Subject: Demountable DN 63 vacuum joint for chamber walls

Hello,

We build vacuum chambers and fittings for laboratories and coating firms. We need a demountable joint that connects a short pumping pipe to a chamber wall. Our customers open it about once a month for cleaning. One person must manage that with one spanner from the pipe side, and the pipe must go back at any angle.

The pipe's flange must match DN 63 ISO-K to ISO 1609: 95 mm outside, 12 mm thick, 70 mm locating bore, and a clamping recess in the back 90 mm across and 2 mm deep. Some sites have their own bolt ring, with four M8 bolts on a 110 mm circle and a 3 mm wire circlip centred 5 mm from the sealing face. Flange and port must accept that too. The pipe's free end is butt-welded to 76.1 x 2.9 mm stainless pipe, 100 mm from the sealing face.

The wall is 16 mm stainless 304. Our welders set the port into it as a round insert, flush on both sides and no more than 190 mm across. Only the bore may open into the chamber.

Duty is 1e-8 mbar, with a helium leak below 1e-8 mbar l/s, purging with nitrogen or argon at up to 1.5 bar above atmosphere, and baking at 150 °C. No zinc, dye or paint on the vacuum side. The clear bore should be at least 60 mm. The whole set, port included, should weigh under 4 kg.

We expect to sell 1,000 sets a year and want a works cost below €140 a set.

We have sheet cutting and bending, milling, turning, grinding, welding and clean assembly in house. Our regular suppliers cast, forge, extrude, stamp, mould rubber and plastics, and do plating and anodising.

Regards,
Purchasing and Product Management

**Design reasoning**

**What the joint has to hold**

The O-ring's middle lies at about 83 mm diameter, an area of 5,450 mm². Vacuum closes the joint with 545 N, and a purge at 1.5 bar opens it with 820 N. Squeezing a 5.33 mm rubber cord takes an estimated 2 to 3 kN, still to be tested. The clamps therefore need about 3.8 kN together. The seal sets the clamping force, and the gas adds little.

**Turning the pipe, then locking it**

1. *Separate claws on the given bolt circle.* A flange with its own bolt holes would fix the pipe in 90° steps, so it loses. A loose bolt ring allows any angle, but adds a large turned and drilled ring and a circlip. Four short claws are much smaller pieces than a ring, which suits the €140 aim. Extruded aluminium would need only one saw cut and one hole each, but baking calls for steel, which costs more. They use the same four M8 threads on 110 mm, so a site can still fit its own ring. The flange's rim has the R1.5 groove for its wire.

2. *Flat faces and a loose centering ring.* An O-ring groove in the port would put the most easily damaged detail into a part welded to the chamber. A loose ring carries the O-ring, centres both bores and can be replaced.

**One gap, set by metal**

3. *Centering ring, aluminium 6061-T6, bare.* Its 3.9 mm web stops the flange, so the cord is squeezed (5.33 − 3.9)/5.33 = 27% however hard the bolts are turned. At 12 N m and a bolt friction of 0.14, the web carries at most 12,300 N / 888 mm² = 14 MPa, and about 16 MPa during a bake. Aluminium is softer than the stainless faces, so the ring marks first. It stays bare because dyed anodising outgasses.

4. *Lips and bore.* The lips are 69.7 mm across and 2 mm high, with 0.3 mm of play in each 70 mm bore. The two bores therefore line up within 0.3 mm. The ring's 67.5 mm bore is the narrowest passage and leaves lips 1.1 mm thick.

5. *O-ring, FKM, 75.57 x 5.33 mm.* It is stretched 3% on to a 78 mm seat, which holds it while the flange is lowered.

**A claw in 7.5 mm of room**

6. *Lever.* The bolt's axis is only 7.5 mm outside the flange's rim. The claw's heel stands on the port 9.1 mm behind the bolt, and its nose presses 14.5 mm in front, both taken at the middle of the flats. The flange gets 9.1/23.6 = 39% of the bolt's pull. At 12 N m a bolt pulls about 12/(0.19 x 0.008) = 8 kN, so each nose gives 3.1 kN and four give 12.3 kN. A longer heel would raise the share, but also the load on the jaw, and there is already force to spare.

7. *Level when tight.* The nose is 13.9 mm above the heel: 3.9 mm of gap plus 10 mm of flange under the recess. The tight claw stands flat on both feet and doesn't bend its bolt.

8. *Hole.* Before the O-ring is squeezed, the flange stands 1.43 mm high and the claw tilts. Over the hole's 20.2 mm length that needs 20.2 x 1.43/23.6 = 1.2 mm of play. A 9 mm hole has 1 mm and would bind, so the hole is 10.5 mm.

9. *Jaw.* Just inside the root, the 20 mm wide jaw is 7.7 mm high and bends at 3,080 x 6.6/198 = 103 MPa. The R3 root and the hole raise this locally to an estimated 230 MPa, against 355 MPa yield for the claw's S355MC steel. Setting the throat's top back by 1 mm makes room for the radius, but leaves only 1.3 mm of wall to the hole. Extruded 6061-T6 yields at 240 MPa and would fail the bake: it grows more than the steel bolts and would add an estimated 3.6 kN a bolt, for a peak of 230 x 11.6/8 = 330 MPa. Steel claws grow with the bolts. Only the stainless steel and the aluminium web outgrow them, which adds an estimated 1.5 kN a bolt and brings the peak to 230 x 9.5/8 = 270 MPa. At 150 °C such steel still holds about 300 MPa.

**A port that doesn't open into the chamber**

10. *Port plate, stainless steel 304, 170 x 16 mm.* It matches the wall for welding. At the permitted 190 mm it would weigh 3.1 kg and bring the set to 4.1 kg. At 170 mm it weighs 2.4 kg and still keeps the wall weld about 40 mm from the seal.

11. *Blind threads.* Through holes would leak into the chamber. The M8 x 35 bolt passes a 1.6 mm washer and the 23.8 mm claw and enters 9.6 mm. The thread is 12.5 mm deep and the drilling 14.5 mm, which leaves 1.5 mm of steel. A 118° drill point would add 2 mm and break through, so the holes are drilled flat.

**Joining pipe and flange without trapped gas**

12. *Two pieces, both stainless steel 304.* Turned in one piece, flange and pipe would need 2.6 kg of hollow bar even at exactly 95 x 70 mm, for a 0.73 kg part. Stock tube welded into a short flange wastes far less.

13. *Socket.* The tube's end is turned to 75.4 mm and enters a 75.6 mm socket, whose floor is 6 mm from the sealing face. One weld runs round the bore, on the vacuum side. The gap behind it opens to air, so no gas is trapped and helium can reach the seam in a leak test.

**Making 1,000 sets a year**

- Port plate: laser-cut ring from 19 mm plate, turned, then drilled and tapped. Sealing face and bore are cut in one chucking.
- Flange: turned from hollow bar. Sealing face and bore keep 0.2 mm of stock until after welding.
- Tube: sawn from stock, one end turned to fit, the other faced and deburred.
- Centering ring: turned from thick tube, with lips, stop faces and seat in one chucking.
- Claws, 4,000 a year: outline laser-cut from 20 mm S355MC plate, drilled in a jig, tumbled and zinc-plated. Both feet are milled in one clamping, which holds the 13.9 mm step between them.
- Bought: FKM O-ring, M8 x 35 bolts and M8 washers, both zinc-plated and only on the air side.

**Putting it together**

1. Seat the tube in the flange, tack it square and TIG weld it from the bore without filler.
2. Finish the sealing face and bore, clean the weldment and leak-test it.
3. Roll the O-ring on to the centering ring without twisting it.
4. Drop the ring into the port, lower the flange over it and set the angle.
5. Hook on the claws, add washers and start the bolts by hand.
6. Tighten crosswise in three stages to 12 N m.
7. Pump down and spray helium round the joint.

**Check against the brief**

- ISO-K 63 sizes: met; 95 x 12 mm, bore 70 mm, recess 90 x 2 mm.
- Sites' bolt ring: met; M8 on 110 mm, wire groove 5 mm from the face. Their bolts get 10 mm of full thread, so the bolt length must be matched to their ring.
- Pipe end: met; 76.1 x 2.9 mm, 100 mm from the face. The thickest stock tube, 76.7 mm, clears the claws' noses by only 0.15 mm. The flange's 0.3 mm of play can use that up, and the claw then sits further out in its hole.
- Port: met; 16 mm thick, 170 mm across, and only the bore opens inwards. The 1.5 mm under each thread needs close control of drilling depth.
- Clear bore: met, 67.5 mm against at least 60 mm.
- Mass: met, 3.4 kg against 4 kg.
- Any angle: met, while the claws are slack.
- One spanner, pipe side: met only with a torque spanner, 13 mm, since the jaw's estimated peak reaches yield at about 18.5 N m cold. For a joint that is then baked, the limit is only 12 x (300 x 8/230 − 1.5)/8 = 13.4 N m at a bolt friction of 0.14. A hand on a plain spanner can pass both. This stays open: the jaw must be made thicker, or the buyer asked whether all customers can use a torque spanner. Each claw comes off only with its bolt, about eight turns.
- Monthly opening: not shown. Wear of the port's threads must be tested, since the port can't be swapped; if they wear, they need thread inserts.
- Vacuum-side materials: met; bare stainless, bare aluminium and FKM.
- Pressure of 1e-8 mbar and leak rate: to be tested. Flatness of the port's sealing face must be checked after it is welded into the wall.
- Purge at 1.5 bar: clamping force met, 12.3 kN against about 3.8 kN. No outer ring supports the O-ring, so its hold is to be tested. If it creeps outwards, an outer ring must be added.
- Bake at 150 °C: not met yet, and to be tested. The steel claws' jaws reach an estimated 270 MPa, against about 300 MPa yield at that heat. The margin is small, and at a bolt friction of 0.10 it is gone: 12 N m then pulls about 10.7 kN, for a peak of 230 x 12.2/8 = 350 MPa. Before release, the torque must come below about 10 N m or the jaw be made thicker. The torque must also be checked after the first bake. This is the joint's weakest point.
- Works cost below €140: not costed; every piece must be priced before release. The stock tube and laser-cut port blank serve it, but the steel claws cost more than an aluminium extrusion would.

design.py (build123d, millimetres) builds the pieces and their assembly, and ends with product, the parts list, where each made piece names the folder of its shop programs. Its other words: bodies: what moves as one, the first standing still; joins: how the copies of a body hold; joints: a tree, each at 0 in the pose drawn; after: joints that move first; holds_by: the pair that keeps a setting, or hand, or load; stops: copies that meet at the end of a range; order: each copy with the way it comes from, and how far; show: about six seconds of the product at work; comes_out: pulls right out; part_of: the larger machine; yearly: how many are made in a year; spec: the ratings, loads, sizes and flows of such a product; turn: leaves its place by turning.

FILE: design.py
"""ISO-K 63 vacuum joint: a flanged tube held on a base plate by four single claw clamps."""
from math import cos, radians, tan

from build123d import *


EDGE = 0.3  # break on turned edges
FINE_EDGE = 0.2  # break on thin lips and groove edges
CORNER_R = 0.5  # inside corners of turned pieces, small corners of the claws
BORE = 70  # ISO 1609 DN 63 centering bore, in flange and plate

# Bolt ISO 4017 M8 x 35, class 8.8, and washer ISO 7089, both blue zinc
BOLT_D, BOLT_L, PITCH = 8, 35, 1.25
HEAD_AF, HEAD_H, HEAD_CHAMFER, TIP_CHAMFER = 13, 5.3, 0.8, 0.6
WASHER_D, WASHER_BORE, WASHER_T = 16, 8.4, 1.6

# Base plate: a tapped port for ISO-K 63 claws (ISO 1609 bore and bolt circle)
PLATE_D, PLATE_T = 170, 16
BOLT_CIRCLE = 110
CLAWS = 4
THREAD_DEPTH = 12.5  # 10 of full thread behind the tap's lead, for a bolt that goes in 9.6
TAP_DRILL, DRILL_DEPTH = 6.8, 14.5  # flat-bottomed: with this room under the tap, a cone would break through
SINK_D = 8.6  # lead-in for tap and bolt

# Flange, ISO-K 63 (ISO 1609)
FLANGE_D, FLANGE_T = 95, 12
RECESS_D = 90  # claw groove, open to the socket
RECESS_DEPTH = 2
RIDGE_EDGE = 0.5  # break that clears the claw's rounded throat
SOCKET_D, SOCKET_FLOOR = 75.6, 6  # fits the tube's turned end, not its raw outside
WIRE_D, WIRE_Z = 3, 5  # rim groove for the circlip of a bolt ring

# Tube, DN 63
TUBE_D, TUBE_WALL = 76.1, 2.9
SPOOL_L = 100  # seal face to the tube's end
TUBE_L = SPOOL_L - SOCKET_FLOOR
SPIGOT_D, SPIGOT_L = SOCKET_D - 0.2, 4.5  # cleans up on any tube of EN ISO 1127 class D3
SPIGOT_CHAMFER = 0.6  # clears the socket's corner

# Centering ring, ISO 63, and its O-ring
LIP_D, LIP_H = BORE - 0.3, 2
RING_BORE = 67.5
WEB_D, WEB_T = 78.8, 3.9  # the web is the metal stop between the two seal faces
WEB_R = 0.3  # on the two edges that the O-ring is rolled over
RING_H = WEB_T + 2 * LIP_H
SEAT_D, SEAT_R = 78, 2.7
ORING_BORE, CORD = 75.57, 5.33  # AS568-337: stretched 3% on the seat, squeezed 27% to the web

# Claw for ISO-K 63 with a centering ring: x from the bolt's axis, z from the plate
CLAW_W, CLAW_H, CLAW_HOLE = 20, 23.8, 10.5
NOSE_X, THROAT_X, BACK_X = -16.5, -7.3, 11  # the throat stands 0.2 off the flange's rim
NOSE_W, NOSE_Z = 4, WEB_T + FLANGE_T - RECESS_DEPTH
NOSE_H = RECESS_DEPTH + 0.7  # the jaw stays clear of the flange's ridge
THROAT_R, THROAT_RELIEF = 3, 1  # the jaw's root is rounded and set back, to stay under yield at full torque
HEEL_W, HEEL_H = 3.8, 3.6
FLANK = 6  # degrees of slope inside nose and heel
BROW_R, BACK_R = 4, 1.5
CLAW_OUTLINE = [  # x, z, corner radius
    (BACK_X, 0, CORNER_R),
    (BACK_X, CLAW_H, BACK_R),
    (NOSE_X, CLAW_H, BROW_R),
    (NOSE_X, NOSE_Z, CORNER_R),
    (NOSE_X + NOSE_W, NOSE_Z, CORNER_R),
    (NOSE_X + NOSE_W + NOSE_H * tan(radians(FLANK)), NOSE_Z + NOSE_H, CORNER_R),
    (THROAT_X + THROAT_RELIEF, NOSE_Z + NOSE_H, THROAT_R),
    (THROAT_X, HEEL_H, CORNER_R),
    (BACK_X - HEEL_W - HEEL_H * tan(radians(FLANK)), HEEL_H, CORNER_R),
    (BACK_X - HEEL_W, 0, CORNER_R),
]

# Heights in the assembly
SEAL_Z = PLATE_T + WEB_T / 2
FACE_Z = PLATE_T + WEB_T
WASHER_Z = PLATE_T + CLAW_H  # the claws are drawn down on to their heels
HEAD_Z = WASHER_Z + WASHER_T

ON_FLOOR = (Align.CENTER, Align.CENTER, Align.MIN)


def corners(sketch, *points):
    """The corners of a section that lie at these points."""
    return [sketch.vertices().sort_by_distance(point)[0] for point in points]


def make_base_plate():
    with BuildPart() as plate:
        Cylinder(PLATE_D / 2, PLATE_T, align=ON_FLOOR)
        Hole(BORE / 2)
        chamfer(plate.edges().filter_by(GeomType.CIRCLE), EDGE)
        # Blind threads, outside the seal
        with Locations((0, 0, PLATE_T)), PolarLocations(BOLT_CIRCLE / 2, CLAWS):
            CounterSinkHole(BOLT_D / 2, SINK_D / 2, THREAD_DEPTH, 90)
            Hole(TAP_DRILL / 2, DRILL_DEPTH)
    return plate.part


def make_flange():
    rim, ridge, socket, bore = FLANGE_D / 2, RECESS_D / 2, SOCKET_D / 2, BORE / 2
    floor = FLANGE_T - RECESS_DEPTH
    with BuildPart() as flange:
        with BuildSketch(Plane.XZ) as section:
            Polygon((bore, 0), (rim, 0), (rim, FLANGE_T), (ridge, FLANGE_T), (ridge, floor), (socket, floor),
                    (socket, SOCKET_FLOOR), (bore, SOCKET_FLOOR), align=None)
            with Locations((rim, WIRE_Z)):
                Circle(WIRE_D / 2, mode=Mode.SUBTRACT)
            fillet(corners(section, (ridge, floor), (socket, SOCKET_FLOOR)), CORNER_R)
            chamfer(corners(section, (bore, 0), (rim, 0), (ridge, FLANGE_T)), EDGE)
            chamfer(corners(section, (rim, FLANGE_T)), RIDGE_EDGE)
            chamfer(corners(section, (socket, floor), (rim, WIRE_Z - WIRE_D / 2), (rim, WIRE_Z + WIRE_D / 2)), FINE_EDGE)
        revolve()
    return flange.part


def make_tube():
    outside, spigot, bore = TUBE_D / 2, SPIGOT_D / 2, TUBE_D / 2 - TUBE_WALL
    with BuildPart() as tube:
        with BuildSketch(Plane.XZ) as section:
            Polygon((bore, 0), (spigot, 0), (spigot, SPIGOT_L), (outside, SPIGOT_L + outside - spigot), (outside, TUBE_L),
                    (bore, TUBE_L), align=None)
            # The bore's edge at the weld stays square
            chamfer(corners(section, (spigot, 0)), SPIGOT_CHAMFER)
            chamfer(corners(section, (outside, TUBE_L), (bore, TUBE_L)), FINE_EDGE)
        revolve()
    return tube.part


def make_centering_ring():
    with BuildPart() as ring:
        with BuildSketch(Plane.XZ) as section:
            with Locations((RING_BORE / 2, 0)):
                Rectangle((LIP_D - RING_BORE) / 2, RING_H, align=(Align.MIN, Align.CENTER))
                chamfer(section.vertices(), FINE_EDGE)
                Rectangle((WEB_D - RING_BORE) / 2, WEB_T, align=(Align.MIN, Align.CENTER))
            fillet(section.vertices().group_by(Axis.X)[-1], WEB_R)
            with Locations((SEAT_D / 2 + SEAT_R, 0)):
                Circle(SEAT_R, mode=Mode.SUBTRACT)
        revolve()
    return ring.part


def make_claw():
    with BuildPart() as claw:
        with BuildSketch(Plane.XZ) as section:
            Polygon(*[(x, z) for x, z, _ in CLAW_OUTLINE], align=None)
            for x, z, radius in CLAW_OUTLINE:
                fillet(corners(section, (x, z)), radius)
        extrude(amount=CLAW_W / 2, both=True)
        with Locations((0, 0, CLAW_H)):
            Hole(CLAW_HOLE / 2)
    return claw.part


def make_o_ring():
    with BuildPart() as o_ring:
        Torus((SEAT_D + CORD) / 2, CORD / 2)
    return o_ring.part


def make_bolt():
    across_corners = HEAD_AF / cos(radians(30))
    with BuildPart() as bolt:
        Cylinder(across_corners / 2, HEAD_H, align=ON_FLOOR)
        chamfer(bolt.edges().filter_by(GeomType.CIRCLE), HEAD_CHAMFER)
        with BuildSketch():
            RegularPolygon(HEAD_AF / 2, 6, major_radius=False)
        extrude(amount=HEAD_H, mode=Mode.INTERSECT)
        with BuildSketch():
            Circle(BOLT_D / 2)
        extrude(amount=-BOLT_L)
        chamfer(bolt.edges().sort_by(Axis.Z)[0], TIP_CHAMFER)
    return bolt.part


def make_washer():
    with BuildPart() as washer:
        Cylinder(WASHER_D / 2, WASHER_T, align=ON_FLOOR)
        Hole(WASHER_BORE / 2)
    return washer.part


STATIONS = PolarLocations(BOLT_CIRCLE / 2, CLAWS).locations

if __name__ == "__main__":
    claw, washer, bolt = make_claw(), make_washer(), make_bolt()
    assembly = Compound(children=[
        Location((0, 0, 0)) * make_base_plate(),  # Base plate-1
        Location((0, 0, SEAL_Z)) * make_centering_ring(),  # Centering ring-1
        Location((0, 0, SEAL_Z)) * make_o_ring(),  # O-ring-1
        Location((0, 0, FACE_Z)) * make_flange(),  # Flange-1
        Location((0, 0, FACE_Z + SOCKET_FLOOR)) * make_tube(),  # Tube-1
        *[place * Location((0, 0, PLATE_T)) * claw for place in STATIONS],  # Claw
        *[place * Location((0, 0, WASHER_Z)) * washer for place in STATIONS],  # Washer
        *[place * Location((0, 0, HEAD_Z), 90) * bolt for place in STATIONS],  # Bolt
    ])

UP = [0, 0, 1]
NUMBERS = range(1, CLAWS + 1)
AXES = {n: [place.position.X, place.position.Y, PLATE_T] for n, place in zip(NUMBERS, STATIONS)}
TORQUE, BOLT_PULL = 12, 8000  # N m, and N at a friction of 0.14; the claw's lever passes 39% of the pull to the flange
BAR = 1.5  # highest overpressure; in work the air presses with 1 bar from outside
BOLT_OUT = 8 * 360  # clear of its thread
FREE = BOLT_OUT / 360 * PITCH  # from here on, bolts, claws and spool are free of the plate
SWIVEL = 5  # degrees each way, for a slack claw


def each(name):
    return [f"{name}-{n}" for n in NUMBERS]


def bolts_at(angle):
    return {f"bolt {n}": angle for n in NUMBERS}


def claws_at(lift):
    return {f"claw {n}.slide": lift for n in NUMBERS}


product = {
    "name": "ISO-K 63 flange joint with claw clamps",
    "yearly": 1000,
    "part_of": "vacuum system",
    "pieces": {
        "Base plate": {"folder": "base_plate", "material": "stainless steel 304", "finish": "stainless steel"},
        "Flange": {"folder": "flange", "material": "stainless steel 304", "finish": "stainless steel"},
        "Tube": {"folder": "tube", "material": "stainless steel 304", "finish": "stainless steel"},
        "Centering ring": {"folder": "centering_ring", "material": "aluminium 6061-T6", "finish": "aluminium"},
        "Claw": {"folder": "claw", "material": "steel S355MC", "finish": "#86cfcf zinc steel"},
        "O-ring": {"bought": f"O-ring {ORING_BORE} x {CORD} FKM 70 Shore A", "material": "rubber FKM", "finish": "#d02830 rubber"},
        "Bolt": {"bought": f"ISO4017 M{BOLT_D}x{BOLT_L}", "finish": "#86cfcf zinc steel"},
        "Washer": {"bought": f"ISO7089 M{BOLT_D}", "finish": "#86cfcf zinc steel"},
    },
    "bodies": {
        "base": ["Base plate-1", "Centering ring-1", "O-ring-1"],
        "spool": ["Flange-1", "Tube-1"],
        **{f"claw {n}": [f"Claw-{n}", f"Washer-{n}"] for n in NUMBERS},
        **{f"bolt {n}": [f"Bolt-{n}"] for n in NUMBERS},
    },
    "joins": [["Tube-1", "Flange-1", "weld"]],  # TIG without filler, all round on the vacuum side
    "joints": [
        *[{"name": f"bolt {n}", "type": "screw", "on": "base", "moves": f"bolt {n}", "at": AXES[n], "axis": UP,
           "pitch": PITCH, "range": [0, BOLT_OUT], "comes_out": True} for n in NUMBERS],
        # Its bolt clamps a claw to the plate; freed, it swivels until its nose meets the flange's ridge, and lifts off
        *[{"name": f"claw {n}", "type": "turn-slide", "on": "base", "moves": f"claw {n}", "at": AXES[n], "axis": UP,
           "range": {"slide": [0, FREE], "turn": [-SWIVEL, SWIVEL]}, "after": {f"bolt {n}": BOLT_OUT}, "comes_out": True,
           "holds_by": [f"Claw-{n}", "Base plate-1"]} for n in NUMBERS],
        # All four claws hold the spool down and at its angle; it turns all round as soon as they are slack
        {"name": "spool", "type": "turn-slide", "on": "base", "moves": "spool", "at": [0, 0, FACE_Z], "axis": UP,
         "range": [0, FREE], "after": bolts_at(BOLT_OUT) | claws_at(FREE), "comes_out": True,
         "holds_by": ["Claw-1", "Flange-1"]},
    ],
    "stops": [
        *[{"joint": f"bolt {n}", "at": 0, "between": [f"Bolt-{n}", f"Washer-{n}"]} for n in NUMBERS],
        *[{"joint": f"claw {n}.slide", "at": 0, "between": [f"Claw-{n}", "Base plate-1"]} for n in NUMBERS],
        {"joint": "spool.slide", "at": 0, "between": ["Flange-1", "Centering ring-1"]},
    ],
    "order": [
        {"group": "spool", "steps": [{"put": ["Flange-1"]}, {"put": ["Tube-1"], "from": UP, "travel": 20}]},
        {"group": "seal", "steps": [{"put": ["Centering ring-1"]}, {"put": ["O-ring-1"], "from": UP, "travel": 20}]},
        {"put": ["Base plate-1"]},
        {"put": ["@seal"], "from": UP, "travel": 20},
        {"put": ["@spool"], "from": UP, "travel": 20},
        {"put": each("Claw"), "from": UP, "travel": 120},
        {"put": each("Washer"), "from": UP, "travel": 100},
        {"put": each("Bolt"), "from": UP, "travel": 120},
    ],
    "show": [
        {"move": bolts_at(BOLT_OUT), "seconds": 1.5},
        {"move": claws_at(FREE), "seconds": 0.5},
        {"move": {"spool.slide": FREE, "spool.turn": 90}, "seconds": 1},
        {"move": {"spool.slide": 0}, "seconds": 0.5},
        {"move": claws_at(0), "seconds": 0.5},
        {"move": bolts_at(0), "seconds": 2},
    ],
    "spec": {
        "size": [PLATE_D, PLATE_D, FACE_Z + SPOOL_L],
        "grams": 3400,
        "mates": [["Flange-1", "ISO-K63 flange"], ["Centering ring-1", "ISO63 ring"],
                  ["Base plate-1", f"PCD {BOLT_CIRCLE}"], ["Base plate-1", f"M{BOLT_D}"]],
        "vacuum": ["Base plate-1", "Centering ring-1", "O-ring-1", "Flange-1", "Tube-1"],
        "wetted": ["Base plate-1", "Centering ring-1", "O-ring-1", "Flange-1", "Tube-1"],
        "meets": ["air", "N2", "Ar"],
        "mbar": 1e-8,
        "bar": BAR,
        "bake_c": 150,
        "range_c": [-20, 150],
        "flows": [{"of": "air", "bar": BAR, "in": [0, 0, FACE_Z + SPOOL_L - 1], "out": [0, 0, 1], "bore": RING_BORE}],
        "loads": [{"in": "Tube-1", "bar": -1}, {"in": "Tube-1", "bar": BAR},
                  *[{"joint": f"bolt {n}", "newton_metres": TORQUE} for n in NUMBERS],
                  # Each bolt presses its claw down, and pulls the plate up by its thread as hard
                  *[{"on": on, "newtons": BOLT_PULL, "way": [0, 0, way], "at": [*AXES[n][:2], z]} for n in NUMBERS
                    for on, way, z in ((f"Claw-{n}", -1, WASHER_Z), ("Base plate-1", 1, PLATE_T - BOLT_D / 2))]],
    },
}
